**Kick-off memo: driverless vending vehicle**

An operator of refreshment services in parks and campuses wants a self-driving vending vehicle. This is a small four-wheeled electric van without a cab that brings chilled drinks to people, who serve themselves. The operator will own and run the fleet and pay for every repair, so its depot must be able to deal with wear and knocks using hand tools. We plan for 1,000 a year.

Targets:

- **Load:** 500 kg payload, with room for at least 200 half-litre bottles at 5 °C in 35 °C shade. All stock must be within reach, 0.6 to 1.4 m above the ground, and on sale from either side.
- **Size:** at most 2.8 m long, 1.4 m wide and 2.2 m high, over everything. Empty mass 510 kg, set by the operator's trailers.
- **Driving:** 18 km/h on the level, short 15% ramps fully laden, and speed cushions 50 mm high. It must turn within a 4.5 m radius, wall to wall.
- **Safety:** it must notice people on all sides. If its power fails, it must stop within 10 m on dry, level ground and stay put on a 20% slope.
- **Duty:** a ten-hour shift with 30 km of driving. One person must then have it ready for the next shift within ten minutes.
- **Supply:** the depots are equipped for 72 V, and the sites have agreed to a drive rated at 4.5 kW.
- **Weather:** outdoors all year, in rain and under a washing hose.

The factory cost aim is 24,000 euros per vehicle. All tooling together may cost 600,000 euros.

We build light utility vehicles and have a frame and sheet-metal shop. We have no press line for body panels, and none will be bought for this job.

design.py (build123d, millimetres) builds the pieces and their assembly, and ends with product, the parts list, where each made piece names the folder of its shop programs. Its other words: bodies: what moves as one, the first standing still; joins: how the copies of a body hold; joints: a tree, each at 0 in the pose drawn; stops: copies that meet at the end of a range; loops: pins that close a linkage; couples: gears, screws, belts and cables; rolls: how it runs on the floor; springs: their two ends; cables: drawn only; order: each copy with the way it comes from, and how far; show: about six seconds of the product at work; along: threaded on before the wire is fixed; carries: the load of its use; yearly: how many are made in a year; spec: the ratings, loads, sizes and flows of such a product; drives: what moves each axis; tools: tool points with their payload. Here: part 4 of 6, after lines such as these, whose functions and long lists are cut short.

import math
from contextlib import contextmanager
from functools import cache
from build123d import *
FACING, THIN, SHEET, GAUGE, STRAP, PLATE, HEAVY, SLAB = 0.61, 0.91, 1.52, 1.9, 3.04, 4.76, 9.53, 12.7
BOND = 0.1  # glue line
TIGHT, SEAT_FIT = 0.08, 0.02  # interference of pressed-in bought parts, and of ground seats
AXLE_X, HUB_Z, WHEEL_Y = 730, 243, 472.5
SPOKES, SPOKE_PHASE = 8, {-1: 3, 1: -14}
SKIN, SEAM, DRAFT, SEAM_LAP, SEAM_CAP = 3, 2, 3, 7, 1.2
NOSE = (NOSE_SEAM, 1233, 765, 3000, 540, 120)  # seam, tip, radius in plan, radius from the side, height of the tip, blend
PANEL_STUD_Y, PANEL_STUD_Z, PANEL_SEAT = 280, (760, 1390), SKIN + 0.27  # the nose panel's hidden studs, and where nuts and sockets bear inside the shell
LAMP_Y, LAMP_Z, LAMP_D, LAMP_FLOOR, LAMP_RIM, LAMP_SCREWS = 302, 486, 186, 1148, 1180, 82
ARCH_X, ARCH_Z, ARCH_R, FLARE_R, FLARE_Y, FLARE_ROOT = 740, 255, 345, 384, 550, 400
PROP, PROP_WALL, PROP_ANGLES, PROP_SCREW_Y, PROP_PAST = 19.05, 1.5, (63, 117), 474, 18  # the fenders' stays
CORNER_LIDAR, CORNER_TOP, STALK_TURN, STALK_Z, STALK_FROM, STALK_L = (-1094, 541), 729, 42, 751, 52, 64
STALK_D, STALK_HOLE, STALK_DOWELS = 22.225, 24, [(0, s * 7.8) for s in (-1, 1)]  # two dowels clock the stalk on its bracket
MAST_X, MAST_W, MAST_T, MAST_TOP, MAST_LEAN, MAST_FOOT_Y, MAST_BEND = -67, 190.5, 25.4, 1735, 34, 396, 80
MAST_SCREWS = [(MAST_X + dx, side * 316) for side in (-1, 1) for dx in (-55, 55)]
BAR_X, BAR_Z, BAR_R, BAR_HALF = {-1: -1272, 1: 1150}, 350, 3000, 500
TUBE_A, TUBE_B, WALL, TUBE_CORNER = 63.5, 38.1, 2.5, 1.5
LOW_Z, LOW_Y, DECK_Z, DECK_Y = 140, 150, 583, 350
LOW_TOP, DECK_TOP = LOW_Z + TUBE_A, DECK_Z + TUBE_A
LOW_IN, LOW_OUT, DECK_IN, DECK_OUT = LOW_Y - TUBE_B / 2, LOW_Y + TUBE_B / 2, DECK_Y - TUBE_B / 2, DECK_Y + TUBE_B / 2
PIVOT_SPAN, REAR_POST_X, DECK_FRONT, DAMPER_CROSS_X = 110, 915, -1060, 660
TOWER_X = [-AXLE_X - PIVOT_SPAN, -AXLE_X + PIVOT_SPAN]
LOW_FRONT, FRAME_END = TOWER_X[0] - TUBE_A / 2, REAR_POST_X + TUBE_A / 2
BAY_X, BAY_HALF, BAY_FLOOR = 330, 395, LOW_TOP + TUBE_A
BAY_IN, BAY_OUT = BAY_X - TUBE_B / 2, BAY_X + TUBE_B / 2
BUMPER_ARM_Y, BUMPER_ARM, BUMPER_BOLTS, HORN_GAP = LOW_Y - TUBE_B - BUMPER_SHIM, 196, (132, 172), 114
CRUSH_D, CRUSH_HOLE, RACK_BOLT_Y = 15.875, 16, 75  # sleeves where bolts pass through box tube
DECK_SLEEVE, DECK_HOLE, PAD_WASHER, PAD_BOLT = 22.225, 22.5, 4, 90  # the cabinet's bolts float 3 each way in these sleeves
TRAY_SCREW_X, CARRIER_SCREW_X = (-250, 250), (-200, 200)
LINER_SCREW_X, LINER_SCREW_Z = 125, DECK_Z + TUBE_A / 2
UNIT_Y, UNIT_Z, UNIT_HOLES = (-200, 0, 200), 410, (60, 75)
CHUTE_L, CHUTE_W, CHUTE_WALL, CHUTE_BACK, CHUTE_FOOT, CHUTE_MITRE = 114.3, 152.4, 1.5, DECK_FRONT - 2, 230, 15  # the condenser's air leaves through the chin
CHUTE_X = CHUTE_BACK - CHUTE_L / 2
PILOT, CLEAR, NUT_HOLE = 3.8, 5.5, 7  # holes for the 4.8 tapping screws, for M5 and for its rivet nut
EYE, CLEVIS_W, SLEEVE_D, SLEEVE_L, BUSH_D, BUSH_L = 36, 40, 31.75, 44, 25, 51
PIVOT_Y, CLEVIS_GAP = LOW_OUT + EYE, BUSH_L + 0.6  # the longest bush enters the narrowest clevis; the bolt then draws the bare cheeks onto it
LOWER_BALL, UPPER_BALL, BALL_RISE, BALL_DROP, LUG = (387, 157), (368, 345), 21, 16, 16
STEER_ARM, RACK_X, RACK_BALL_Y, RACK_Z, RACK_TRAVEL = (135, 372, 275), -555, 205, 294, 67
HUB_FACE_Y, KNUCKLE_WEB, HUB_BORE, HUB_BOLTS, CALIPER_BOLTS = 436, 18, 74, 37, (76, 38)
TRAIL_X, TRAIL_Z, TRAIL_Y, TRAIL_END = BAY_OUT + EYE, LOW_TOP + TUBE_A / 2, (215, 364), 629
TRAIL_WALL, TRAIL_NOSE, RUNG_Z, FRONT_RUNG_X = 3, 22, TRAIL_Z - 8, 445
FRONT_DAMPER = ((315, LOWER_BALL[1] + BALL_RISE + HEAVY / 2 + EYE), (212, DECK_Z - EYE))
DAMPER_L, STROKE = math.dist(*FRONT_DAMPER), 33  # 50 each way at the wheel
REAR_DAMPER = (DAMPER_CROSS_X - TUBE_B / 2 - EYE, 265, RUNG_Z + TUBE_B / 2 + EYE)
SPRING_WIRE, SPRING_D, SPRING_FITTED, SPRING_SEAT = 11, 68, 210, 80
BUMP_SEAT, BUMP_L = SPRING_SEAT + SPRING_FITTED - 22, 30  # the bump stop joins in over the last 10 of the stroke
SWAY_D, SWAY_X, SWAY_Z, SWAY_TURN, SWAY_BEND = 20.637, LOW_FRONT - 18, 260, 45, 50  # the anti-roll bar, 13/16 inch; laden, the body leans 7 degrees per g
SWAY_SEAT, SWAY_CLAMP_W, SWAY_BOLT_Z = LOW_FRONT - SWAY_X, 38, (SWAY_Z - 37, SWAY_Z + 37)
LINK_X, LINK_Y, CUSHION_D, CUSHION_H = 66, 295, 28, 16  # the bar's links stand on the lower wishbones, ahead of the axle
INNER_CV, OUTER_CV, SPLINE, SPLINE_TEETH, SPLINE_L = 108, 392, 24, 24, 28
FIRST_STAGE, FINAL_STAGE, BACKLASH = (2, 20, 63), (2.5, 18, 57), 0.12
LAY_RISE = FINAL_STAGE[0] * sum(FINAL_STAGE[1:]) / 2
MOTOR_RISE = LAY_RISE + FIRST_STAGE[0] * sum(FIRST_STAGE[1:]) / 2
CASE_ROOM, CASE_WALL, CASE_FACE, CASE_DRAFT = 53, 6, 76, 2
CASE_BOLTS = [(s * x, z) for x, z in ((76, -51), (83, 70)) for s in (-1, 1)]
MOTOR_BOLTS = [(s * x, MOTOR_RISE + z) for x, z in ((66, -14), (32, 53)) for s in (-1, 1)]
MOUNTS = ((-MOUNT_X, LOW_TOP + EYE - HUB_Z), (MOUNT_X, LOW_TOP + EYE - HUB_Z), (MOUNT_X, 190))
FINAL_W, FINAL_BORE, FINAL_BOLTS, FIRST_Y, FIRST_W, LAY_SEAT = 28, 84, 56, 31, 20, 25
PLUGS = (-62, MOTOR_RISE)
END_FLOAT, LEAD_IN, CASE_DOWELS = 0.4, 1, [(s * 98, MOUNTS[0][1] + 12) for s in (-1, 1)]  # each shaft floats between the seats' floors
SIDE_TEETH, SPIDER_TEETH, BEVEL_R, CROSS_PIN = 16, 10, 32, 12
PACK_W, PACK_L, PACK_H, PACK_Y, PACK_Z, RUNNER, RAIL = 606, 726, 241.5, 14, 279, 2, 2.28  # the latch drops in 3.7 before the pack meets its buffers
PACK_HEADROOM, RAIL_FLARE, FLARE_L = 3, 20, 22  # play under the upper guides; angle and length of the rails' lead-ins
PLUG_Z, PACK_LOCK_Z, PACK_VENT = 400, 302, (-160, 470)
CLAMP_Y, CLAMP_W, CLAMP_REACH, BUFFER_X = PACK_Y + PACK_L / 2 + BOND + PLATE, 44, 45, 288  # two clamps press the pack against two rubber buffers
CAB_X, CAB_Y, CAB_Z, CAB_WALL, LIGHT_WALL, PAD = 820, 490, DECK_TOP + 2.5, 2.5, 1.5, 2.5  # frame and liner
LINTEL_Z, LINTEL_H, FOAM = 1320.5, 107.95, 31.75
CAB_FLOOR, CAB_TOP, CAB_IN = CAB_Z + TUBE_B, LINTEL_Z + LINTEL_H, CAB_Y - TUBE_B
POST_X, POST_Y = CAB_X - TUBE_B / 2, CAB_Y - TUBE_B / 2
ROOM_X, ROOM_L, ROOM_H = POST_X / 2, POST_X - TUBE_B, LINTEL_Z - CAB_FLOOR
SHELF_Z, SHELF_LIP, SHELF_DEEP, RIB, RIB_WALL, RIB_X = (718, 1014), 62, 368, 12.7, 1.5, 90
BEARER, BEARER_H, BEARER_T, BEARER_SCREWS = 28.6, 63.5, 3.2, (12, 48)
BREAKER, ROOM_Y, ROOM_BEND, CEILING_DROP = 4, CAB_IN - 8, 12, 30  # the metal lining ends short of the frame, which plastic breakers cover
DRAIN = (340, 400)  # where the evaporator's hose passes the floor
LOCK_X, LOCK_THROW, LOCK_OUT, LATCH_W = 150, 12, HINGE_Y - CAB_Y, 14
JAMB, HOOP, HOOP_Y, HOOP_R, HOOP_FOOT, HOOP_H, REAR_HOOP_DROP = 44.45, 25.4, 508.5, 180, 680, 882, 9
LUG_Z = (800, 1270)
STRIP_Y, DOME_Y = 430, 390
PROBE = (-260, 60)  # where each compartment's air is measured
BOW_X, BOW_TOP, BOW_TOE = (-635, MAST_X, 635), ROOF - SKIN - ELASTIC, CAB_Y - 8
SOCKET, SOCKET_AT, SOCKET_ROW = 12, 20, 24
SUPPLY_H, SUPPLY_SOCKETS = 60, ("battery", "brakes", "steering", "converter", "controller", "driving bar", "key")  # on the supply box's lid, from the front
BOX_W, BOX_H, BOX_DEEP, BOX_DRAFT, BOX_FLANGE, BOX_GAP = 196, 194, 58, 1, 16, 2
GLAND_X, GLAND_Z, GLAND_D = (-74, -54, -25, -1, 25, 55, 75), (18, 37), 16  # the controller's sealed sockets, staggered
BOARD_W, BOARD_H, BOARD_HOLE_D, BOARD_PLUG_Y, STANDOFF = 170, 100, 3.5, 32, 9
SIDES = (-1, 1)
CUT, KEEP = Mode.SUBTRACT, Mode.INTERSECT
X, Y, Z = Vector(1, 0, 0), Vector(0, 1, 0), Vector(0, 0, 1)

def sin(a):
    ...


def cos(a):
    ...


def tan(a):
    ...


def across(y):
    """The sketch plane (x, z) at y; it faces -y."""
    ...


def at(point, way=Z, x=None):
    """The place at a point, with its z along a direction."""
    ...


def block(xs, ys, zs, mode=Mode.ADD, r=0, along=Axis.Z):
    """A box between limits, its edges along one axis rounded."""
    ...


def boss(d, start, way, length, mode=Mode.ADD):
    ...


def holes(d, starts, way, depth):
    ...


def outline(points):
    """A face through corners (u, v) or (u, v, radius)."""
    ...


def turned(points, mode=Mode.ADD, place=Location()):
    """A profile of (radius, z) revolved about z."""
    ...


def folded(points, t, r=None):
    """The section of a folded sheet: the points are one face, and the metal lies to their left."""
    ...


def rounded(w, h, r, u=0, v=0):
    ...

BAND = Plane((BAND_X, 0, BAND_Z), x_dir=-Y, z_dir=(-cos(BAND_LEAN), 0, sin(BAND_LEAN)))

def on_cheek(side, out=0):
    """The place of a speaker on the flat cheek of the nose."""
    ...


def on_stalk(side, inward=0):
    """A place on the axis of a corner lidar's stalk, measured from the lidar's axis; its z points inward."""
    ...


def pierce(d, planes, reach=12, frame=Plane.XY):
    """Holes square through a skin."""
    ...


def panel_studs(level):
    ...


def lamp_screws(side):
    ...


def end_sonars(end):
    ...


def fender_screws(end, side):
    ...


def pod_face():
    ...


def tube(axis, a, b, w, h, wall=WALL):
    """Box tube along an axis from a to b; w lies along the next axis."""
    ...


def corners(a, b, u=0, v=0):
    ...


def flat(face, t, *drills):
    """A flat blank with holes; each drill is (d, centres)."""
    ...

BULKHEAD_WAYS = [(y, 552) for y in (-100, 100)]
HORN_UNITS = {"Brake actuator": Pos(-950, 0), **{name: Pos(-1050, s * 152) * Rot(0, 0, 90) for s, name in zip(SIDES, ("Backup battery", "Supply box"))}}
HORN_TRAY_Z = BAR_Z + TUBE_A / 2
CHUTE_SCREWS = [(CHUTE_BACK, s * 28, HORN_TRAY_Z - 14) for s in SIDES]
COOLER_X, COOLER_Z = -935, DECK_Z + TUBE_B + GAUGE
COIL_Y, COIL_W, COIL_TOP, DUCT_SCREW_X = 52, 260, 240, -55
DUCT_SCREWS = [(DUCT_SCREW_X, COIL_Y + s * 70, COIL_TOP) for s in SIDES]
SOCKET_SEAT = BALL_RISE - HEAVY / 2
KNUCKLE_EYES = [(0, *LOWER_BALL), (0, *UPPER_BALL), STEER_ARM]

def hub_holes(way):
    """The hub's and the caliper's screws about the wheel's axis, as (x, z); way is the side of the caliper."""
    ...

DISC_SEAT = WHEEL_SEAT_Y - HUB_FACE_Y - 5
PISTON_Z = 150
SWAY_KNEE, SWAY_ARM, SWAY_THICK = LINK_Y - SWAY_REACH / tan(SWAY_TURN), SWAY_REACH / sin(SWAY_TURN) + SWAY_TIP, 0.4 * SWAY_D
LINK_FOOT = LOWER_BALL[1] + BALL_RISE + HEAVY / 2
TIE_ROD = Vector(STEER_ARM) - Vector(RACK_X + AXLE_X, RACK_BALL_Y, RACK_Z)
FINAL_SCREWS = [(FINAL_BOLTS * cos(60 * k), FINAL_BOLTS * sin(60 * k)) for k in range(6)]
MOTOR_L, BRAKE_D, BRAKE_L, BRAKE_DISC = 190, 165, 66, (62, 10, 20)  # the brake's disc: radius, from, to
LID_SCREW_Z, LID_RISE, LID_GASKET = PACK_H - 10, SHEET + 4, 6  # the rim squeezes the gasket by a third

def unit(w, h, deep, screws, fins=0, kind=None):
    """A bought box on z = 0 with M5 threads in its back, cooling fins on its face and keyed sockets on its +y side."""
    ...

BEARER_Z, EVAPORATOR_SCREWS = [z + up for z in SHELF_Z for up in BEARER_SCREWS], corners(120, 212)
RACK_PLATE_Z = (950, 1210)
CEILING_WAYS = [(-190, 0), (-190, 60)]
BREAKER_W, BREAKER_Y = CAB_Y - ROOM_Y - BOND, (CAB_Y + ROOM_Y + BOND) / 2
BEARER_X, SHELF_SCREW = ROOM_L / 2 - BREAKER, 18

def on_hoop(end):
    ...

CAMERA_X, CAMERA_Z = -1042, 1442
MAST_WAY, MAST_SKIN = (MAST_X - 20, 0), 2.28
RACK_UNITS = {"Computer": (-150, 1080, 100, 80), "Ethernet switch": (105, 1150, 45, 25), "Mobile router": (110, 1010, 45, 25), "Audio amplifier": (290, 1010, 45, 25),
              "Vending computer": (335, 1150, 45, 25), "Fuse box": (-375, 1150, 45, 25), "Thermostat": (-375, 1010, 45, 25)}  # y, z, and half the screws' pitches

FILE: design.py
def make_converter():
    return unit(150, 200, 70, corners(*UNIT_HOLES), 9, "Converter")


def make_inertial_unit():
    return unit(140, 200, 45, corners(*UNIT_HOLES), 0, "Inertial unit")


def make_backup_battery():
    with BuildPart() as part:
        add(unit(98, 180, 95, corners(35, 70)))
        for s in SIDES:
            boss(14, (25, s * 60, 95), Z, 10)
    return part.part


def supply_socket(name):
    """They are staggered, so that each lead has a lane of its own."""
    k = SUPPLY_SOCKETS.index(name) - (len(SUPPLY_SOCKETS) - 1) / 2
    return Vector(-11 * k, -SOCKET_ROW * k, SUPPLY_H + SOCKET)


def make_supply_box():
    with BuildPart() as part:
        add(unit(98, 180, SUPPLY_H, corners(35, 70)))
        extrude([Pos(supply_socket(name)) * rounded(22, 18, 3) for name in SUPPLY_SOCKETS], SOCKET, -Z)
    return part.part


def make_brake_actuator():
    with BuildPart() as part:
        add(unit(100, 170, 70, corners(35, 70)))
        boss(76, (0, -40, 70), Z, 80)
        block((-32, 32), (14, 78), (70, 125), r=10)
        boss(36, (0, 46, 125), Z, 12)
    return part.part


def make_condensing_unit():
    """Base, compressor, finned condenser and its fan."""
    with BuildPart() as part:
        add(unit(150, 420, 14, corners(40, 180)))
        turned([(0, 14), (58, 14), (58, 170, 40), (0, 170)], place=Pos(0, -140))
        block((-70, -20), (COIL_Y - COIL_W / 2, COIL_Y + COIL_W / 2), (14, COIL_TOP))
        holes(5, DUCT_SCREWS, -Z, 11)
        add([Solid.make_box(8, 5, 206, Plane((-70, COIL_Y + y, 24))) for y in range(-120, 120, 12)], mode=CUT)
        boss(190, (-20, COIL_Y, 128), X, 45)
    return part.part


def make_air_duct():
    """A hood from the condenser's top at z = 0 down to the tray, so that all warm air goes into the chute. Its seams are taped"""
    half, front, back, drop = COIL_W / 2 + 2 * THIN + 0.2, CHUTE_BACK - CHUTE_L - 3 - COOLER_X, DUCT_SCREW_X + 10, COIL_TOP - 0.3
    with BuildPart() as part:
        extrude(Pos(0, 0, -drop) * folded([(back, half), (front, half), (front, -half), (back, -half)], THIN), drop - 2 * THIN, Z)
        extrude(Plane.XZ * folded([(back, THIN), (front, THIN), (front, -20)], THIN), half - 3 * THIN, both=True)
        block((-75.5, 0), (-half, half), (-COIL_TOP, 14.5 - COIL_TOP), CUT)
        holes(CLEAR, [(x, y - COIL_Y) for x, y, _ in DUCT_SCREWS], Z, THIN)
    return part.part


def make_air_chute():
    """Its foot is mitred to follow the chin."""
    with BuildPart() as part:
        tube("Z", CHUTE_FOOT - 30, COOLER_Z + 3, CHUTE_L, CHUTE_W, CHUTE_WALL)
        split(bisect_by=Plane((0, 0, CHUTE_FOOT), z_dir=(tan(CHUTE_MITRE), 0, 1)))
        holes(NUT_HOLE, [(x - CHUTE_X, y, z) for x, y, z in CHUTE_SCREWS], -X, CHUTE_WALL)
    return part.part


def make_antenna():
    with BuildPart() as part:
        turned([(0, 0), (18, 0), (18, 60), (55, 66), (55, 74), (30, 92, 30), (0, 94)])
    return part.part


BOARD_HOLES = corners(BOARD_W / 2 - 5, BOARD_H / 2 - 5) + [(0, s * (BOARD_H / 2 - 5)) for s in SIDES]


LID_SCREWS = corners(BOX_W / 2 + 10, 55) + corners(55, BOX_H / 2 + 10)


def box_line(out):
    return rounded(BOX_W + 2 * out, BOX_H + 2 * out, 10 + out)


def box_form(t):
    """The controller's tub, t under its surface."""
    with BuildPart() as part:
        loft([Pos(0, 0, z) * box_line(z * tan(BOX_DRAFT) - t) for z in (t, BOX_DEEP)])
        fillet(part.edges().group_by(Axis.Z)[0], 1.5 * SKIN - t)
    return part.part


def glands():
    """The seats of the sealed sockets on the box's top wall."""
    heights = [GLAND_Z[k % 2] for k in range(len(GLAND_X))]
    return [Plane((x, BOX_H / 2 + z * tan(BOX_DRAFT), z), x_dir=X, z_dir=(0, cos(BOX_DRAFT), -sin(BOX_DRAFT))) for x, z in zip(GLAND_X, heights)]


def make_controller_box():
    """A tight tub: the holes in its floor are blind, and the lid's screws lie outside the gasket."""
    flange = BOX_DEEP - SKIN
    with BuildPart() as part:
        add(box_form(0))
        extrude(Pos(0, 0, flange) * box_line(BOX_FLANGE), SKIN)
        underside = part.faces().filter_by(Plane.XY).sort_by(Axis.Z)[-2]
        fillet(underside.inner_wires()[0].edges(), SKIN / 2)
        add(box_form(SKIN), mode=CUT)
        for d, spots, root, tip in ((12, corners(*UNIT_HOLES), SKIN, 11.5), (8.5, BOARD_HOLES, SKIN, STANDOFF), (11.5, LID_SCREWS, flange, flange - 3), (11.5, LID_SCREWS, BOX_DEEP, BOX_DEEP + BOX_GAP)):
            add([Solid.make_cone(d / 2, d / 2 - abs(tip - root) * tan(BOX_DRAFT), abs(tip - root), Plane((*p, root), z_dir=Z * (tip - root))) for p in spots])
        holes(6, corners(*UNIT_HOLES), Z, 9)
        holes(4, [(*p, STANDOFF) for p in BOARD_HOLES], -Z, STANDOFF - SKIN)
        holes(6, [(*p, BOX_DEEP + BOX_GAP) for p in LID_SCREWS], -Z, 10)
        pierce(GLAND_D, glands(), 5)
    return part.part


def make_controller_lid():
    return flat(box_line(BOX_FLANGE), STRAP, (CLEAR, LID_SCREWS))


def make_controller_gasket():
    """The lid comes down on the box's pads, and squeezes it by a third."""
    return flat(box_line(4) - box_line(-2), 1.5 * BOX_GAP)


def make_sealed_socket():
    with BuildPart() as part:
        boss(GLAND_D, (0, 0, -10), Z, 10 + SOCKET)
        hexagon(19, 3)
    return part.part


def make_socket_nut():
    with BuildPart() as part:
        hexagon(19, 4)
        holes(GLAND_D, [(0, 0, 0)], Z, 4)
    return part.part


def make_sleeve_grommet():
    with BuildPart() as part:
        turned([(3.8, -1.5), (5.5, -1.5), (5.5, 0), (5, 0), (5, TUBE_B), (7.5, TUBE_B), (7.5, TUBE_B + 1.5), (3.8, TUBE_B + 1.5)])
    return part.part


def grommet(hole, wall):
    """In a wall that lies on z = 0; it is pushed in from above."""
    r = hole / 2
    with BuildPart() as part:
        turned([(r - 2, -2), (r + 0.7, -2), (r + 0.7, 0), (r, 0), (r, wall), (r + 2, wall), (r + 2, wall + 2), (r - 2, wall + 2)])
    return part.part


def make_ceiling_grommet():
    return grommet(25, THIN)


def make_mast_grommet():
    return grommet(25, MAST_SKIN + STRAP)

def make_plinth_grommet():
    return grommet(10, SKIN)


def make_shelf_camera():
    with BuildPart() as part:
        turned([(0, 0), (18, 0), (18, 20, 16), (0, 20)])
    return part.part


def make_controller_board():
    return flat(Face.make_rect(BOARD_W, BOARD_H), 1.6, (BOARD_HOLE_D, BOARD_HOLES))


# ---------------------------------------------------------------- standard fasteners


def hexagon(flats, height, z=0, mode=Mode.ADD):
    extrude(Pos(0, 0, z) * outline([(flats / 2 / cos(30) * cos(60 * k), flats / 2 / cos(30) * sin(60 * k)) for k in range(6)]), height, Z, mode=mode)


def make_bolt(d, length):
    with BuildPart() as part:
        hexagon(*{8: (13, 5.3), 10: (16, 6.4), 12: (18, 7.5)}[d])
        boss(d, (0, 0, 0), -Z, length)
    return part.part


def make_lock_nut(d):
    flats, body, high = {8: (13, 6.8, 9.2), 10: (16, 8.4, 11.4), 12: (18, 10.8, 14.4)}[d]
    with BuildPart() as part:
        hexagon(flats, body)
        boss(flats - 2, (0, 0, 0), Z, high)
        holes(d, [(0, 0, 0)], Z, high)
    return part.part


def make_cap_screw(d, length):
    head, key = {3: (5.5, 2.5), 4: (7, 3), 8: (13, 6), 10: (16, 8)}[d]
    with BuildPart() as part:
        boss(head, (0, 0, 0), Z, d)
        boss(d, (0, 0, 0), -Z, length)
        hexagon(key, d, 0.45 * d, CUT)
    return part.part


def make_button_screw(d, length):
    head, key = {5: (9.5, 3), 8: (14, 5)}[d]
    with BuildPart() as part:
        turned([(0, -length), (d / 2, -length), (d / 2, 0), (head / 2, 0), (head / 2, 0.1 * d), (0.4 * head, 0.3 * d), (0.22 * head, 0.55 * d), (0, 0.55 * d)])
        hexagon(key, d, 0.2 * d, CUT)
    return part.part


def make_tapping_screw():
    with BuildPart() as part:
        turned([(0, -13), (0.5, -13), (2.4, -9.2), (2.4, 0), (4.55, 0), (4.55, 2.3), (3, 4), (0, 4)])
        block((-2.2, 2.2), (-0.5, 0.5), (2, 4), CUT)
        block((-0.5, 0.5), (-2.2, 2.2), (2, 4), CUT)
    return part.part


def make_clinch_nut(d):
    shank, body, high = {5: (6.4, 8.7, 2), 8: (10.5 + TIGHT, 12.7, 5.5)}[d]
    with BuildPart() as part:
        turned([(d / 2, -0.9), (shank / 2, -0.9), (shank / 2, 0), (body / 2, 0), (body / 2, high), (d / 2, high)])
    return part.part


def make_dowel(d, length):
    with BuildPart() as part:
        boss(d, (0, 0, 0), Z, length)
        chamfer(part.edges().filter_by(GeomType.CIRCLE), 0.1 * d)
    return part.part


def make_stud(d, length):
    with BuildPart() as part:
        boss(d, (0, 0, 0), -Z, length)
    return part.part


def make_insert(d, length):
    with BuildPart() as part:
        boss(d + 1, (0, 0, 0), -Z, length)
        holes(d, [(0, 0, 0)], -Z, length)
    return part.part


# ---------------------------------------------------------------- where each copy lies, in the order of assembly

PLACES, BODIES, JOINS, STEPS = {}, {"frame": []}, [], [[]]
JOINTS, LOOPS, STOPS, COUPLES, SPRINGS, DRIVES, TYRES = [], [], [], [], [], [], []
HAND, END = {-1: "left", 1: "right"}, {-1: "front", 1: "rear"}
HERE, TURN = Location(), Rot(0, 0, 180)


def put(name, place=HERE, body="frame", **joined):
    """One more copy of a piece, on a body, with its joins: weld=[copies], glue=[copies] and so on."""
    PLACES.setdefault(name, []).append(place.location if isinstance(place, Plane) else place)
    copy = f"{name}-{len(PLACES[name])}"
    BODIES.setdefault(body, []).append(copy)
    JOINS.extend([copy, other, kind] for kind, others in joined.items() for other in others)
    return copy


def fit(copies, way=None, travel=60):
    """A step: the copies come from a direction, or along a list of moves."""
    how = {} if way is None else {"path": way} if isinstance(way, list) else {"from": way, "travel": travel}
    STEPS[-1].append({"put": copies, **how})
    return copies


def mount(name, place=HERE, way=None, travel=60, body="frame", **joined):
    return fit([put(name, place, body, **joined)], way, travel)[0]


def fasten(name, points, way, body="frame", frame=HERE, via=(), **joined):
    """Screws or nuts that go in side by side; via lists further moves on their way out."""
    # Machine screws without a lock nut take medium thread locker, and the axle nuts are staked
    places = [frame * at(p, way) for p in points]
    length = int(name.rpartition("x")[2]) if "x" in name.split()[-1] else 18
    out = Plane(places[0]).z_dir
    return fit([put(name, p, body, **joined) for p in places], [out * (length + 3), *via] if via else out, length + 3)


def rivet_nuts(tube, points, way):
    """Flush threads in a tube's wall, whose outside faces way."""
    fit([put("Rivet nut", at(p, -way), crimp=[tube]) for p in points], way, 20)


def crush_tubes(name, tube, points, way):
    """Sleeves through a box tube, welded flush; the points lie on its far face."""
    fit([put(name, at(p, way), weld=[tube]) for p in points], way, 70)


@contextmanager
def aside(name, way, travel=60):
    """What is put inside is built as a group, and then fitted."""
    STEPS.append([])
    yield
    steps = STEPS.pop()
    STEPS[-1].append({"group": name, "steps": steps})
    fit(["@" + name], way, travel)


def held_off(body, shift):
    """For the last step, a body that moves is held out of the way."""
    STEPS[-1][-1].setdefault("aside", {}).update({copy: shift for copy in BODIES[body]})


def joint(name, kind, on, point, axis, span=None, **more):
    JOINTS.append({"name": name, "type": kind, "on": on, "moves": name, "at": point, "axis": axis, **({"range": span} if span else {}), **more})


def stop(name, values, *between):
    STOPS.extend({"joint": name, "at": value, "between": between} for value in values)


def handed(side):
    return HERE if side > 0 else TURN


def clevis(eye, way, axis, on, body="frame", name="Clevis"):
    return mount(name, at(Vector(eye) - way * EYE, way, axis), way, 30, body, weld=[on])


def cap(tube, mouth, way, body="frame"):
    mount("Tube cap", at(mouth, way, Z), way, 10, body, weld=[tube])


def pivot_bolt(eye, axis, body="frame", via=()):
    reach = axis * (CLEVIS_GAP / 2 + PLATE)
    fasten("Bolt M12x80", [Vector(eye) + reach], axis, body, via=via)
    fasten("Lock nut M12", [Vector(eye) - reach], -axis, body, via=via)


def front_damper(side):
    return [Vector(-AXLE_X, side * y, z) for y, z in FRONT_DAMPER]


def rear_damper(side):
    x, y, z = REAR_DAMPER
    return [Vector(x, side * y, z + k * DAMPER_L) for k in (0, 1)]


MOUNT_EYES = [Vector(AXLE_X + x, 0, HUB_Z + z) for x, z in MOUNTS]


def on_bulkhead(end, y=0, z=0, out=0):
    """A place on a bulkhead's far face; its y is up."""
    return at((end * (BAY_OUT + GAUGE + out), y, z), X * end, Y * end)


def on_clamp(end):
    """The seat of a battery clamp; its x points over the pack."""
    return at((end * BAY_X, CLAMP_Y, PLUG_Z), Y, -X * end)


def weld_frame():
    low = dict(zip(SIDES, fit([put("Low rail", Pos(0, s * LOW_Y, LOW_Z + TUBE_A / 2)) for s in SIDES])))
    both = list(low.values())
    ties = [mount("Tie tube", Pos(x, 0, LOW_Z + TUBE_A / 2), Z, 80, weld=both) for x in (*TOWER_X, MOUNT_EYES[0].X, MOUNT_EYES[1].X)]
    bay = {e: mount("Bay cross", Pos(e * BAY_X, 0, TRAIL_Z), Z, weld=both) for e in SIDES}
    posts = {(x, s): mount("Front post" if x == TOWER_X[0] else "Tower post", Pos(x, s * LOW_Y), Z, weld=[low[s]]) for x in (*TOWER_X, REAR_POST_X) for s in SIDES}
    pair = lambda x: [posts[x, s] for s in SIDES]
    corner = {(e, s): mount("Lock post" if s > 0 else "Bay post", Pos(e * BAY_X, s * DECK_Y), Z, weld=[bay[e]]) for e in SIDES for s in SIDES}
    rack = mount("Rack cross", Pos(TOWER_X[1], 0, RACK_Z), X, 80, weld=pair(TOWER_X[1]))
    crush_tubes("Long crush tube", rack, [(TOWER_X[1] - TUBE_A / 2, s * RACK_BOLT_Y, RACK_Z) for s in SIDES], X)
    ties.append(mount("Tie tube", Pos(MOUNT_EYES[2] + X * (EYE + TUBE_B / 2)), X, 80, weld=pair(REAR_POST_X)))
    cross = [mount("Deck cross", Pos(x, 0, DECK_Z + TUBE_B / 2), Z, weld=pair(x)) for x in (*TOWER_X, REAR_POST_X)]
    deck = {s: mount("Deck rail", Pos(0, s * DECK_Y, DECK_Z + TUBE_A / 2), Z, 80, weld=cross + [corner[e, s] for e in SIDES]) for s in SIDES}
    first = mount("Nose cross", Pos(DECK_FRONT + TUBE_A / 2, 0, DECK_Z + TUBE_B / 2), Z, 80, weld=deck.values())
    upright = mount("Deck cross", Pos(DAMPER_CROSS_X, 0, DECK_Z + TUBE_A / 2) * Rot(0, 90, 0), Z, 80, weld=deck.values())
    for s in SIDES:
        beam = mount("Tower beam", Pos(-AXLE_X, s * FRONT_DAMPER[1][0], DECK_Z + TUBE_B / 2), Z, 80, weld=cross[:2])
        clevis(front_damper(s)[1], -Z, X, beam)
        clevis(rear_damper(s)[1], -X, -Y, upright, name="Damper clevis")
        for x in TOWER_X:
            clevis((x, s * PIVOT_Y, LOWER_BALL[1] + BALL_RISE), Y * s, X, low[s])
            clevis((x, s * PIVOT_Y, UPPER_BALL[1] + BALL_RISE), Y * s, X, posts[x, s])
        for y in TRAIL_Y:
            clevis((TRAIL_X, s * y, TRAIL_Z), X, Y, bay[1], name="Arm clevis")
        seat = on_stalk(s, STALK_FROM + PLATE + STALK_L)
        mount("Lidar bracket", at((seat.origin.X, seat.origin.Y, DECK_TOP), Z, seat.z_dir), Z, weld=[deck[s]])
    for eye, way, tie in zip(MOUNT_EYES, (Z, Z, -X), ties[2:]):
        clevis(eye, way, Y, tie)
    horns = [mount("Front horn", Pos(0, s * LOW_Y, BAR_Z), -X, weld=[posts[TOWER_X[0], s]]) for s in SIDES]
    rear_horns = fit([put("Rear horn", Pos(0, s * LOW_Y, BAR_Z), weld=[posts[REAR_POST_X, s]]) for s in SIDES], X)
    for s, *ends in zip(SIDES, horns, rear_horns):
        crush_tubes("Deck sleeve", deck[s], [(x, s * DECK_Y, DECK_Z) for x in (-POST_X, 0, POST_X)], Z)
        crush_tubes("Long crush tube", posts[TOWER_X[0], s], [(LOW_FRONT + TUBE_A, s * LOW_Y, z) for z in SWAY_BOLT_Z], -X)
        for e, end, low_end, deck_end in zip(SIDES, ends, (LOW_FRONT, FRAME_END), (DECK_FRONT, FRAME_END)):
            crush_tubes("Short crush tube", end, [(BAR_X[e] - e * x, s * LOW_IN, BAR_Z) for x in BUMPER_BOLTS], Y * s)
            cap(end, (BAR_X[e] - e * HORN_GAP, s * LOW_Y, BAR_Z), X * e)
            cap(low[s], (low_end, s * LOW_Y, LOW_Z + TUBE_A / 2), X * e)
            cap(deck[s], (deck_end, s * DECK_Y, DECK_Z + TUBE_A / 2), X * e)
            cap(bay[e], (e * BAY_X, s * BAY_HALF, TRAIL_Z), Y * s)
    mount("Horn tray", Pos(0, 0, HORN_TRAY_Z), -X, 300, weld=horns)
    mount("Cooler tray", Pos(0, 0, COOLER_Z - GAUGE), Z, weld=[first, cross[0]])
    for e in SIDES:
        uprights = [corner[e, s] for s in SIDES]
        for name, z, way in (("Battery rail", PACK_Z - RUNNER - RAIL, Z), ("Battery guide", PACK_Z + PACK_H + LID_RISE + PACK_HEADROOM + RAIL, -Z)):
            mount(name, at((e * BAY_IN, 0, z), way, X * e), -X * e, weld=uprights)
        mount("Bulkhead", on_bulkhead(e, out=-GAUGE), X * e, 20, weld=uprights)
        mount("Clamp boss", on_clamp(e), Y, 70, weld=[corner[e, 1]])
    mount("Plug plate", Pos(0, 0, PLUG_Z) * across(-DECK_OUT).location, -Y, weld=[corner[e, -1] for e in SIDES])
    for s in SIDES:
        rivet_nuts(low[s], [(x, s * LOW_Y, LOW_Z) for x in TRAY_SCREW_X], -Z)
        rivet_nuts(deck[s], [(x, s * DECK_Y, DECK_Z) for x in CARRIER_SCREW_X], -Z)
        rivet_nuts(deck[s], [(e * ARCH_X + k * LINER_SCREW_X, s * DECK_OUT, LINER_SCREW_Z) for e in SIDES for k in SIDES], Y * s)
    for e, s in corners(1, 1):
        for seat in [Plane(Pos(e * ARCH_X, 0, ARCH_Z) * p.location) for p in fender_screws(e, s)]:
            rivet_nuts(mount("Fender stay", seat.offset(PROP / 2), Y * s, weld=[deck[s]]), [seat.origin], -seat.z_dir)
    rivet_nuts(corner[1, 1], [(BAY_X, DECK_OUT, PACK_LOCK_Z + s * 22) for s in SIDES], Y)


SPIDERS = {"first spider gear": Z, "second spider gear": -Z}


def fit_drive_unit():
    axle = at((AXLE_X, 0, HUB_Z), Y, -X)
    lay_turn = 180 / FINAL_STAGE[1] - 90
    motor_turn = ((90 - lay_turn) * FIRST_STAGE[2] / 360 % 1 - 0.5) * 360 / FIRST_STAGE[1] - 90
    final, lay = axle * Rot(0, 0, 90), axle * Pos(0, LAY_RISE) * Rot(0, 0, lay_turn)
    motor = axle * Pos(0, MOTOR_RISE, CASE_FACE)
    rotor = motor * Rot(0, 0, motor_turn)

    def bearings(kind, frame, shaft, body):
        """They are pressed on by their inner rings before the shaft goes in."""
        for side in SIDES:
            place = frame * at((0, 0, side * CASE_ROOM), Z * side)
            fit([put(f"{kind} bearing inner", place, body, press=[shaft]), put(f"{kind} bearing outer", place)], Y * side, 40)

    with aside("drive unit", [Z * 60, Y * 700]):
        case = mount("Gear case", axle)
        fit([put("Dowel 6x24", axle * Pos(*p, -10), press=[case]) for p in CASE_DOWELS], -Y, 30)
        with aside("gear set", -Y, 160):
            shaft = mount("Layshaft", lay, body="layshaft")
            mount("Key", lay, Plane(lay).x_dir, 20, "layshaft")
            lay_wheel = mount("Lay wheel", lay * Pos(0, 0, FIRST_Y), Y, 50, "layshaft", press=[shaft])
            mount("Support ring", lay * Pos(0, 0, FIRST_Y + FIRST_W), Y, 30, "layshaft")
            bearings("Lay", lay, shaft, "layshaft")
            with aside("differential set", -Z, 80):  # the two shafts are meshed in a fixture and lowered as one
                gears = [put("Side gear", at(axle.position, Y * s, Z), f"{HAND[s]} side gear") for s in SIDES]
                spiders = [put("Spider gear", at(axle.position, way, X), name) for name, way in SPIDERS.items()]
                cage, *_ = fit([put("Differential cage", final, "differential"), *gears, *spiders])
                final_wheel = mount("Final wheel", final, Y, 90, "differential")
                fasten("Cap screw M8x30", [(*p, -9) for p in FINAL_SCREWS], -Z, "differential", final)
                bearings("Diff", axle, cage, "differential")
        cover = mount("Gear cover", axle, -Y, 100)  # flange sealant closes this joint and the motor's
        for side, half in zip(SIDES, (cover, case)):
            mount("Shaft seal", axle * at((0, 0, side * CASE_FACE), -Z * side), Y * side, 20, press=[half])
        fit([put("Bush", at(eye, Y), press=[case, cover]) for eye in MOUNT_EYES], -Y)
        with aside("motor set", Y):
            stator, core, _ = fit([put("Motor stator", motor), put("Motor rotor", rotor, "rotor"), put("Motor brake", motor * Pos(0, 0, MOTOR_L))])
            pinion = mount("Motor pinion", rotor * Pos(0, 0, FIRST_Y - CASE_FACE), -Y, 30, "rotor", press=[core])
        fasten("Cap screw M8x170", [(*p, -CASE_FACE) for p in CASE_BOLTS + MOTOR_BOLTS], -Z, frame=axle)
        fasten("Lock nut M8", [(*p, CASE_FACE) for p in CASE_BOLTS], Z, frame=axle)
        for name, y in zip(("Drain plug", "Breather"), PLUGS):
            fasten(name, [(0, y, -CASE_FACE)], -Z, frame=axle)
    for eye in MOUNT_EYES:
        pivot_bolt(eye, -Y)
    for name, place in (("differential", axle), ("layshaft", lay), ("rotor", motor)):
        joint(name, "hinge", "frame", place.position, -Y)
    for s in SIDES:
        joint(f"{HAND[s]} side gear", "hinge", "differential", axle.position + Y * s * 50, -Y)
    for (name, way), spider in zip(SPIDERS.items(), spiders):
        joint(name, "hinge", "differential", axle.position + way * 24, way)
        COUPLES.append({"follows": name, "drive": "left side gear", "ratio": -SIDE_TEETH / SPIDER_TEETH, "between": [spider, gears[0]]})
    COUPLES.extend([{"follows": "layshaft", "drive": "differential", "ratio": -FINAL_STAGE[2] / FINAL_STAGE[1], "between": [shaft, final_wheel]},
                    {"follows": "rotor", "drive": "layshaft", "ratio": -FIRST_STAGE[2] / FIRST_STAGE[1], "between": [pinion, lay_wheel]},
                    {"follows": "right side gear", "drive": "first spider gear", "ratio": SPIDER_TEETH / SIDE_TEETH, "between": [gears[1], spiders[0]]}])
    DRIVES.append({"joint": "differential", "by": [stator, core], "rated": 190, "peak": 570, "speed": 1310, "brake": True})


def fit_rack():
    centre, studs, rods = Pos(RACK_X, 0, RACK_Z), [], []
    housing, bar = put("Rack housing", centre), put("Rack bar", centre, "steering")
    joint("steering", "slide", "frame", centre.position, Y, [-RACK_TRAVEL, RACK_TRAVEL])
    stop("steering", [-RACK_TRAVEL, RACK_TRAVEL], bar, housing)
    DRIVES.append({"joint": "steering", "by": [housing, bar], "rated": 2200, "peak": 3500, "speed": 55})
    for s in SIDES:
        rod, knuckle = f"{HAND[s]} tie rod", f"{HAND[s]} knuckle"
        inner, outer = Vector(RACK_X, s * RACK_BALL_Y, RACK_Z), Vector(STEER_ARM[0] - AXLE_X, s * STEER_ARM[1], STEER_ARM[2])
        rods.append(put("Tie rod", at(inner, Z, (TIE_ROD.X, s * TIE_ROD.Y, 0)), rod))
        studs.append(put("Tie rod stud", Pos(outer), knuckle))
        joint(rod, "ball", "steering", inner, (outer - inner).normalized())
        LOOPS.append({"between": [rod, knuckle], "at": outer, "axis": Z, "type": "ball"})
    fit([housing, bar, *rods, *studs], [X * 30, Y * -1000])
    fasten("Bolt M10x80", [(TOWER_X[1] - TUBE_A / 2, s * RACK_BOLT_Y, RACK_Z) for s in SIDES], -X)


def fit_damper(arm, corner, eyes, axis, pivot, swing, free):
    """A coil-over from an arm to the frame; its stroke ends the arm's travel."""
    way = (eyes[1] - eyes[0]).normalized()
    place, body, rod = at(eyes[0], way, axis), f"{corner} damper", f"{corner} damper rod"
    parts = fit([put("Damper tube", place, body), put("Damper rod", place, rod), put("Coil spring", place * Pos(0, 0, SPRING_SEAT), body),
                 put("Bump stop", place * Pos(0, 0, BUMP_SEAT), rod)], free, 70)
    pivot_bolt(eyes[0], axis, arm, [free * 80 + Z * 30])
    pivot_bolt(eyes[1], axis, via=[free * 80, Z * -60])
    length = lambda a: (pivot + (eyes[0] - pivot).rotate(Axis((0, 0, 0), swing), a) - eyes[1]).length
    span = [s * max(k for k in range(0, 2000, 5) if abs(length(s * k / 100) - DAMPER_L) <= STROKE) / 100 for s in SIDES]
    joint(arm, "hinge", "frame", pivot, swing, span)
    stop(arm, span, *parts[:2])
    joint(body, "hinge", arm, eyes[0], axis)
    joint(rod, "slide", body, eyes[0] + way * PISTON_Z, way)
    LOOPS.append({"between": [rod, "frame"], "at": eyes[1], "axis": axis})
    SPRINGS.append({"copy": parts[2], "from": [body, eyes[0] + way * SPRING_SEAT], "to": [rod, eyes[0] + way * (SPRING_SEAT + SPRING_FITTED)]})


def on_hub(end, side):
    return at((end * AXLE_X, side * HUB_FACE_Y, HUB_Z), Y * side, X * end)


def on_wheel(end, side):
    return on_hub(end, side) * Rot(0, 0, -side * SPOKE_PHASE[end])


def fit_hub(end, side, carrier, thickness, screw):
    wheel, place, out = f"{END[end]} {HAND[side]} wheel", on_hub(end, side), Y * side
    _, flange = fit([put("Hub housing", place, carrier), put("Hub flange", on_wheel(end, side), wheel)], out, 80)
    with aside(f"{END[end]} {HAND[side]} brake", out, 110):
        mount("Brake disc", on_wheel(end, side), body=wheel)
        mount(f"{END[end].title()} caliper", place, X * end, 70, carrier)
    for half in (0, 1):
        fasten(screw, [(*p, -thickness) for p in hub_holes(1)[half::2]], -Z, carrier, place)
    joint(wheel, "hinge", carrier, place.position + out * 10, -Y)
    return flange


def fit_front_corner(side):
    hand, out, axle = HAND[side], Y * side, Pos(-AXLE_X, 0, 0)
    lower, upper, knuckle = f"{hand} lower wishbone", f"{hand} upper wishbone", f"{hand} knuckle"
    balls = [Vector(-AXLE_X, side * y, z) for y, z in (LOWER_BALL, UPPER_BALL)]
    for piece, arm, ball in zip(("Lower wishbone", "Upper wishbone"), (lower, upper), balls):
        eyes = [Vector(x, side * PIVOT_Y, ball.Z + BALL_RISE) for x in TOWER_X]
        with aside(arm, out, 250):
            plate = mount(piece, Pos(-AXLE_X, 0, eyes[0].Z - HEAVY / 2) * handed(side), body=arm)
            sleeves = fit([put("Sleeve", at(eye, X), arm, weld=[plate]) for eye in eyes], -out, 30)
            if arm == lower:
                clevis(front_damper(side)[0], Z, X, plate, arm)
            fit([put("Bush", at(eye, X), arm, press=[sleeve]) for eye, sleeve in zip(eyes, sleeves)], X)
            fit([put("Ball socket", Pos(ball), arm), put("Ball stud", Pos(ball), knuckle)], -Z, 30)
            fasten("Ball joint nut", [ball + Z * (SOCKET_SEAT + HEAVY)], Z, arm)
        for eye, way in zip(eyes, (-X, X)):
            pivot_bolt(eye, way)
        if arm == lower:
            fit_damper(arm, f"front {hand}", front_damper(side), -X, eyes[0], X * side, out)
    joint(upper, "hinge", "frame", eyes[0], X * side)
    joint(knuckle, "ball", lower, balls[0], (balls[1] - balls[0]).normalized())
    LOOPS.append({"between": [knuckle, upper], "at": balls[1], "axis": Z, "type": "ball"})
    with aside(knuckle, [Z * -34, out * 200]):
        mount(f"{hand.title()} knuckle", axle, body=knuckle)
        fit_hub(-1, side, knuckle, KNUCKLE_WEB, "Cap screw M10x30")
    fasten("Lock nut M12", [(x, side * y, z - BALL_DROP - LUG) for x, y, z in KNUCKLE_EYES], -Z, knuckle, axle)


def fit_sway_bar():
    """It twists between the two lower wishbones, to 800 MPa at full opposite travel."""
    seats = [Pos(SWAY_X, s * LOW_Y, SWAY_Z) for s in SIDES]
    with aside("anti-roll bar", -X, 160):
        bar = mount("Sway bar", Pos(SWAY_X, 0, SWAY_Z))
        for way in (Z, -Z):
            fit([put("Sway bush", at(seat.position, way, X), glue=[bar]) for seat in seats], way, 20)
    fit([put("Sway clamp", seat) for seat in seats], -X)
    bolts, tips = [(s * LOW_Y, z) for s in SIDES for z in SWAY_BOLT_Z], []
    fasten("Bolt M10x90", [(LOW_FRONT - PLATE, *p) for p in bolts], -X)
    fit([put("Lock nut M10", at((LOW_FRONT + TUBE_A, *p), X)) for p in bolts], X, 30)
    for s in SIDES:
        arm, link, out = f"{HAND[s]} lower wishbone", Pos(-AXLE_X - LINK_X, s * LINK_Y), Y * (40 * s)
        faces = ((LINK_FOOT, Z), (SWAY_Z - SWAY_THICK / 2, -Z), (LINK_FOOT - HEAVY, -Z), (SWAY_Z + SWAY_THICK / 2, Z))
        for z, way in faces:
            mount("Link cushion", link * at((0, 0, z), way), [way * 5, out], body=arm)
        mount("Link spacer", link * Pos(0, 0, LINK_FOOT + CUSHION_H), [out], body=arm)
        for name, (z, way) in zip(("Bolt M10x140", "Lock nut M10"), faces[2:]):
            fasten(name, [Z * z + way * CUSHION_H], way, arm, link)
        tips.append([arm, link.position + Z * SWAY_Z])
    SPRINGS.append({"copy": bar, "from": tips[0], "to": tips[1]})


def fit_rear_corner(side):
    hand, out = HAND[side], Y * side
    arm, wheel = f"{hand} trailing arm", f"rear {hand} wheel"
    eyes, over = [Vector(TRAIL_X, side * y, TRAIL_Z) for y in TRAIL_Y], Rot(90 - 90 * side, 0, 0)
    with aside(arm, [X * 50, out * 400]):
        beams = fit([put("Trailing tube", Pos(eye), arm) for eye in eyes])
        for beam, eye in zip(beams, eyes):
            cap(beam, eye - X * TRAIL_NOSE, -X, arm)
        cap(beams[0], (TRAIL_END, eyes[0].Y, TRAIL_Z), X, arm)
        rungs = fit([put("Trailing rung", Pos(x, side * sum(TRAIL_Y) / 2, RUNG_Z), arm, weld=beams) for x in (FRONT_RUNG_X, TRAIL_END - 1 - TUBE_A / 2)], Z, 80)
        sleeves = [mount("Sleeve", at(eye, Y), way, 60, arm, weld=[on]) for eye, way, on in zip(eyes, (-out, out), beams)]
        mount("Hub carrier", Pos(AXLE_X, 0, HUB_Z) * over, X, 30, arm, weld=[beams[1]])
        clevis(rear_damper(side)[0], Z, Y, rungs[1], arm)
        fit([put("Bush", at(eye, Y), arm, press=[sleeve]) for eye, sleeve in zip(eyes, sleeves)], out)
    for eye, way in zip(eyes, (-out, out)):
        pivot_bolt(eye, way)
    fit_damper(arm, f"rear {hand}", rear_damper(side), -out, eyes[0], -Y, -X)
    # Each ball joint of the half shaft bends about two axes, one on each side of its cage.
    inner, outer = at((AXLE_X, side * INNER_CV, HUB_Z), out, X), at((AXLE_X, side * OUTER_CV, HUB_Z), -out, Plane(on_wheel(1, side)).x_dir)
    chain = [f"{hand} {name}" for name in ("side gear", "inner cage", "plunge tube", "half shaft", "outer cage")] + [wheel]
    pieces = zip(("Inner cup", "Ball cage", "Plunge tube", "Shaft bar", "Ball cage", "Outer cup"), [inner] * 3 + [outer] * 3, chain)
    cup, *_, stub = fit([put(*piece) for piece in pieces], out, 520)
    JOINS.append([cup, f"Side gear-{(side + 3) // 2}", "press"])  # the spline drives, and the shaft's own snap ring keeps it in
    JOINS.append([stub, fit_hub(1, side, arm, SLAB, "Cap screw M10x25"), "press"])
    fasten("Axle nut", [(0, 0, DISC_SEAT)], Z, wheel, on_wheel(1, side))
    middle = (inner.position + outer.position) / 2
    for on, name, kind, point, axis in zip(chain, chain[1:], ("hinge", "hinge", "slide", "hinge"), (inner.position, inner.position, middle, outer.position), (Z, X, out, X)):
        joint(name, kind, on, point, axis)
    LOOPS.append({"between": [chain[-2], wheel], "at": outer.position, "axis": Z})


def fit_unit(name, place, pitch, sheet, path):
    """A box screwed from behind the sheet that it stands on."""
    mount(name, place, path)
    fasten("Button screw M5x10", [(*p, -sheet) for p in corners(*pitch)], -Z, frame=place)


def fit_lock(name, place, way, screw):
    body, bolt = fit([put("Lock body", place), put("Lock bolt", place, name)], way, 80)
    fasten(screw, [(-19, s * 22, 2) for s in SIDES], Z, frame=place)
    joint(name, "slide", "frame", (place * Pos(-10, 0, LOCK_OUT)).position, -Plane(place).x_dir, [0, LOCK_THROW])
    stop(name, [0, LOCK_THROW], bolt, body)
    DRIVES.append({"joint": name, "by": [body, bolt], "rated": 10, "peak": 20, "speed": 100})
    return bolt


def on_computer_plate(y, z):
    return at((-CAB_X - STRAP, y, z), -X, -Y)


def fit_electrics():
    for e in SIDES:
        fit([put("Edge grommet", on_bulkhead(e, *p, -GAUGE)) for p in BULKHEAD_WAYS], -X * e, 20)
    controller = on_bulkhead(-1, UNIT_Y[2], UNIT_Z)
    with aside("controller", [X * -10, Y * 400]):
        box, rim = mount("Controller box", controller), BOX_DEEP + BOX_GAP
        for name, spots, z, way in (("Insert M5x6", corners(*UNIT_HOLES), 0, -Z), ("Insert M3x4", BOARD_HOLES, STANDOFF, Z), ("Insert M5x6", LID_SCREWS, rim, Z)):
            fasten(name, [(*p, z) for p in spots], way, frame=controller, press=[box])
        for seat in [Plane(controller * gland.location) for gland in glands()]:
            fit_through("Sealed socket", seat)
            mount("Socket nut", seat.offset(-SKIN).reverse(), [seat.z_dir * -7.5, X * -60])
        mount("Controller board", controller * Pos(0, 0, STANDOFF), -X)
        fasten("Cap screw M3x6", [(*p, STANDOFF + 1.6) for p in BOARD_HOLES], Z, frame=controller)
        mount("Controller gasket", controller * Pos(0, 0, BOX_DEEP), -X, 20, glue=[box])
        mount("Controller lid", controller * Pos(0, 0, rim), -X, 20)
        fasten("Button screw M5x10", [(*p, rim + STRAP) for p in LID_SCREWS], Z, frame=controller)
    fasten("Button screw M5x10", [(*p, -GAUGE) for p in corners(*UNIT_HOLES)], -Z, frame=controller)
    for name, e, k, s in (("Converter 24 V", -1, 1, -1), ("Converter 12 V", -1, 0, -1), ("Inertial unit", 1, 1, -1), ("Power box", 1, 0, -1), ("Inverter", 1, 2, 1)):
        fit_unit(name, on_bulkhead(e, UNIT_Y[k], UNIT_Z), UNIT_HOLES, GAUGE, [X * e * 5, Y * s * 600])
    for name, place in HORN_UNITS.items():
        fit_unit(name, Pos(0, 0, HORN_TRAY_Z + GAUGE) * place, (35, 70), GAUGE, [Y * math.copysign(500, place.position.Y)])
    mount("Condensing unit", Pos(COOLER_X, 0, COOLER_Z), Z, 100)
    for k in SIDES[::-1]:
        fasten("Button screw M5x10", [(COOLER_X + k * 40, s * 180, COOLER_Z - GAUGE) for s in SIDES], -Z, via=[Z * -50, X * -300])
    mount("Air duct", Pos(COOLER_X, COIL_Y, COOLER_Z + COIL_TOP), Z, 300)
    fasten("Button screw M5x10", DUCT_SCREWS, Z, frame=Pos(COOLER_X, 0, COOLER_Z + THIN))
    fit_unit("Pack socket", Pos(0, 0, PLUG_Z) * across(-DECK_OUT - STRAP).location, (58, 26), STRAP, [Y * -60])


def fit_cabinet():
    with aside("cabinet", Z, 320):
        level = CAB_Z + TUBE_B / 2
        sills = fit([put("Cabinet sill", Pos(0, s * POST_Y, level) * handed(s)) for s in SIDES])
        stations = (-POST_X, 0, POST_X)
        floor = [mount("Floor cross", Pos(x, 0, level), Z, weld=sills) for x in stations]
        posts = [[mount("Corner post" if x else "Middle post", Pos(x, s * POST_Y) * handed(x), Z, weld=[sill]) for x in stations] for s, sill in zip(SIDES, sills)]
        lintels = [mount("Cabinet lintel", Pos(0, s * POST_Y, LINTEL_Z + LINTEL_H / 2), Z, weld=row) for s, row in zip(SIDES, posts)]
        top = [mount("Ceiling cross", Pos(x, 0, LINTEL_Z + TUBE_B / 2), Z, 130, weld=lintels) for x in stations]
        for s, row in zip(SIDES, posts):
            for e in SIDES:
                for post, w in ((row[1], -e), (row[e + 1], e)):
                    rivet_nuts(post, [(e * ROOM_X + w * ROOM_L / 2, s * POST_Y, z) for z in BEARER_Z], -X * w)
                crush_tubes("Post sleeve", row[e + 1], [(e * (CAB_X - TUBE_B), s * POST_Y, z) for z in LUG_Z], X * e)
            fit([put("Sleeve grommet", at((e * (LOCK_X + 60), s * CAB_IN, LINTEL_Z + LINTEL_H / 2 + 30), Y * s)) for e in SIDES], Y * s, 45)
        fit([put("Pad nut", Pos(x, s * DECK_Y, CAB_Z), crimp=[cross]) for x, cross in zip(stations, floor) for s in SIDES], -Z, 30)
        walls = [mount("Wall foam", at((x - way * TUBE_B / 2, 0, CAB_FLOOR + ROOM_H / 2), X * way, Z), X * way, glue=[floor[k], top[k], posts[0][k], posts[1][k]])
                 for k, (x, way) in enumerate(zip(stations, (-1, 1, 1)))]
        for e in SIDES:
            room = Pos(e * ROOM_X, 0) * handed(e)
            slab = mount("Floor foam", room * Pos(0, 0, CAB_FLOOR - FOAM), -Z, glue=sills)
            mount("Cabinet liner", room, Y, 1000, glue=[slab, walls[e + 1]])
            ceiling = mount("Cabinet ceiling", room * Pos(0, 0, LINTEL_Z - THIN), Y, 1000, glue=[walls[e + 1]])
            rivet_nuts(ceiling, [(e * ROOM_X + x, y, LINTEL_Z - THIN) for x, y in EVAPORATOR_SCREWS], -Z)
            mount("Sleeve grommet", room * Pos(*DRAIN, CAB_FLOOR + FACING - TUBE_B), Z)
            fit([put("Ceiling grommet", room * Pos(*p, LINTEL_Z - THIN)) for p in CEILING_WAYS], Z, 130)
            mount("Ceiling foam", room * Pos(0, 0, LINTEL_Z), Z, 130, glue=[ceiling, *lintels])
            under = room * at((0, 0, LINTEL_Z - THIN), -Z, X)
            mount("Evaporator", under, Y, 750)
            fasten("Button screw M5x10", [(*p, 2) for p in EVAPORATOR_SCREWS], Z, frame=under, via=[Z * -45, Y * 800])
            mount("Air probe", room * at((*PROBE, LINTEL_Z - THIN), -Z, X), -Z, 30, glue=[ceiling])
            for s, row, sill, lintel in zip(SIDES, posts, sills, lintels):
                fit([put(name, under * Pos(0, s * y), glue=[ceiling]) for name, y in (("Light strip", STRIP_Y), ("Shelf camera", DOME_Y))], -Z, 30)
                for post, w in ((row[1], -e), (row[e + 1], e)):
                    mount("Breaker stile", Pos(e * ROOM_X + w * (ROOM_L - BREAKER) / 2, 0) * handed(s) * Plane.YZ.offset(-BREAKER / 2).location, Y * s, glue=[post])
                fit([put("Breaker rail", Pos(e * ROOM_X, s * BREAKER_Y, z), glue=[on]) for z, on in ((CAB_FLOOR, sill), (LINTEL_Z - BREAKER, lintel))], Y * s)
            for z in SHELF_Z:
                for w in SIDES:
                    mount("Shelf bearer", room * handed(w) * Pos(-BEARER_X, 0, z), Y, 1000)
                    fasten("Button screw M5x16", [(BEARER_T - BEARER_X, s * POST_Y, z + up) for s in SIDES for up in BEARER_SCREWS], X, frame=room * handed(w))
                for s in SIDES:
                    with aside(f"{END[e]} {HAND[s]} shelf at {z}", Y * s, 520):
                        place = Pos(e * ROOM_X, s * (SHELF_DEEP / 2 + 1), z)
                        shelf = mount("Shelf", place)
                        fit([put("Shelf rib", place * Pos(w * RIB_X, 0, -RIB / 2), weld=[shelf]) for w in SIDES], -Z, 20)
                fasten("Tapping screw", [(*p, z + GAUGE) for p in corners(BEARER_X - SHELF_SCREW, SHELF_DEEP / 2 + 1)], Z, frame=room, via=[Z * SHELF_LIP, Y * 800])
            mount("Antenna", Pos(e * POST_X, 0, LINTEL_Z + TUBE_B), Z, 100, glue=[top[e + 1]])
        for s, row in zip(SIDES, posts):
            with aside(f"{HAND[s]} jamb", X):
                jamb = mount("Jamb", Pos(CAB_X + JAMB / 2, s * (CAB_IN + TUBE_A / 2)) * handed(s), glue=[row[2]])
                crush_tubes("Jamb sleeve", jamb, [(CAB_X, s * POST_Y, z) for z in LUG_Z], X)
        for x in BOW_X:
            with aside(f"bow at {x}", Z):
                bow = mount("Roof bow", Pos(x, 0))
                if x == MAST_X:
                    fasten("Clinch nut M8", [(*p, BOW_TOP - STRAP) for p in MAST_SCREWS], -Z, press=[bow])
            fasten("Tapping screw", [(*p, CAB_TOP + STRAP) for p in corners(55, POST_Y, x)], Z)
        with aside("computers", -X):
            mount("Computer plate", Plane.YZ.offset(-CAB_X - STRAP))
            for name, (y, z, a, b) in RACK_UNITS.items():
                mount(name, on_computer_plate(y, z), -X, 30)
                fasten("Button screw M5x10", [(-CAB_X, *p) for p in corners(a, b, y, z)[::1 if a > 50 else 3]], X)
        fasten("Tapping screw", [(-CAB_X - STRAP, s * POST_Y, z) for s in SIDES for z in RACK_PLATE_Z], -X)
    for s in SIDES:
        fit([put("Pad bolt", at((x, s * DECK_Y, DECK_Z), -Z)) for x in stations], [Z * -PAD_BOLT, Y * (200 * s)])

def fit_hoop(end, bead):
    """The hoop that is bonded into nose or tail, with the lugs that bolt it to the cabinet."""
    face = on_hoop(end).position.X - end * HOOP / 2
    with aside(f"{END[end]} hoop", -X * end, 320):
        hoop = mount("Hoop", on_hoop(end), glue=[bead])
        seats = [at((face, s * POST_Y, z), X * end, Y * s) for s in SIDES for z in LUG_Z]
        lugs = fit([put("Hoop lug", seat, weld=[hoop]) for seat in seats], -X * end, 20)
        fit([put("Clinch nut M8", seat * Pos(0, 0, PLATE), press=[lug]) for seat, lug in zip(seats, lugs)], X * end, 20)
        if end < 0:
            mount("Camera bracket", HERE, -X, weld=[hoop])
            mount("Front camera", Pos(CAMERA_X, 0, CAMERA_Z), Z)
            fasten("Button screw M5x12", [(CAMERA_X, s * 25, CAMERA_Z - PLATE) for s in SIDES], -Z)


def fit_through(name, plane, **joined):
    return mount(name, plane, plane.z_dir, 50, **joined)


def lug_bolts(name, end):
    for s in SIDES:
        fasten(name, [(end * (CAB_X - TUBE_B), s * POST_Y, z) for z in LUG_Z], -X * end, via=[X * (-20 * end), Y * (100 * s)])


def fit_nose():
    with aside("nose", -X, 450):
        shell = mount("Nose shell")
        for s in SIDES:
            fit_through("Speaker", on_cheek(s, -SKIN - BOND).reverse(), glue=[shell])
            fit_through("Speaker grille", on_cheek(s, BOND), glue=[shell])
        fit_hoop(-1, mount("Nose bead", HERE, X, glue=[shell]))
        chin = mount("Front fascia", HERE, -Z)
        band = mount("Nose band", BAND, -X, 250, glue=[shell, chin])
        mount("Nose surround", BAND, -X, 250, glue=[shell, chin])
        grips = [fit_through("Stud socket", seat.offset(-PANEL_SEAT).reverse(), glue=[shell]) for seat in panel_studs(1)]
        mount("Panel seal", HERE, -X, 250, glue=[shell])
        with aside("nose glass", BAND.z_dir, 200):  # for service its two nuts are undone by hand through the wheel arches, and it pulls off
            panel = mount("Nose panel", BAND)
            mount("Message display", HERE, X, 200, glue=[panel])
            for low, high, grip in zip(panel_studs(0), panel_studs(1), grips):
                fit_through("Panel stud", low.reverse(), glue=[panel])
                fit_through("Panel peg", high.reverse(), glue=[panel], press=[grip])
        for seat in panel_studs(0):
            fit_through("Panel nut", seat.offset(-PANEL_SEAT).reverse())
        pod = mount("Camera pod", BAND, BAND.z_dir, 100, glue=[panel])
        mount("Pod glass", BAND.location * pod_face().offset(BOND).location, -X, glue=[pod])
        for s, sonar in zip(SIDES, end_sonars(NOSE)):
            fit_through("Black sonar", sonar.offset(BOND), glue=[chin])
            mount(f"{HAND[s].title()} indicator", BAND, Y * s, glue=[band])
            lamp = at((-LAMP_FLOOR, s * LAMP_Y, LAMP_Z), -X, Z)
            fit([put("Headlamp body", lamp), put("Headlamp ring", lamp)], -X, 140)
            fasten("Button screw M5x10", lamp_screws(s), X)
    lug_bolts("Bolt M8x50", -1)
    for s in SIDES:
        stalk = on_stalk(s, STALK_FROM)
        seat = at((CORNER_LIDAR[0], s * CORNER_LIDAR[1], CORNER_TOP), Z, stalk.z_dir)
        with aside(f"{HAND[s]} lidar arm", -stalk.z_dir, 80):
            arm = mount("Lidar stalk", stalk.offset(PLATE))
            fit([put("Dowel 3x10", stalk.location * Pos(*p, PLATE + STALK_L - 6), press=[arm]) for p in STALK_DOWELS], stalk.z_dir, 20)
            mount("Lidar plate", seat, -stalk.z_dir, weld=[arm])
        fasten("Cap screw M8x80", [stalk.origin], -stalk.z_dir)
        fit([put(name, seat * Rot(180, 0, 0)) for name in ("Lidar body", "Lidar window")], [Z * -5, stalk.z_dir * -150])
        fasten("Button screw M8x16", [(0, 0, PLATE)], Z, frame=seat)
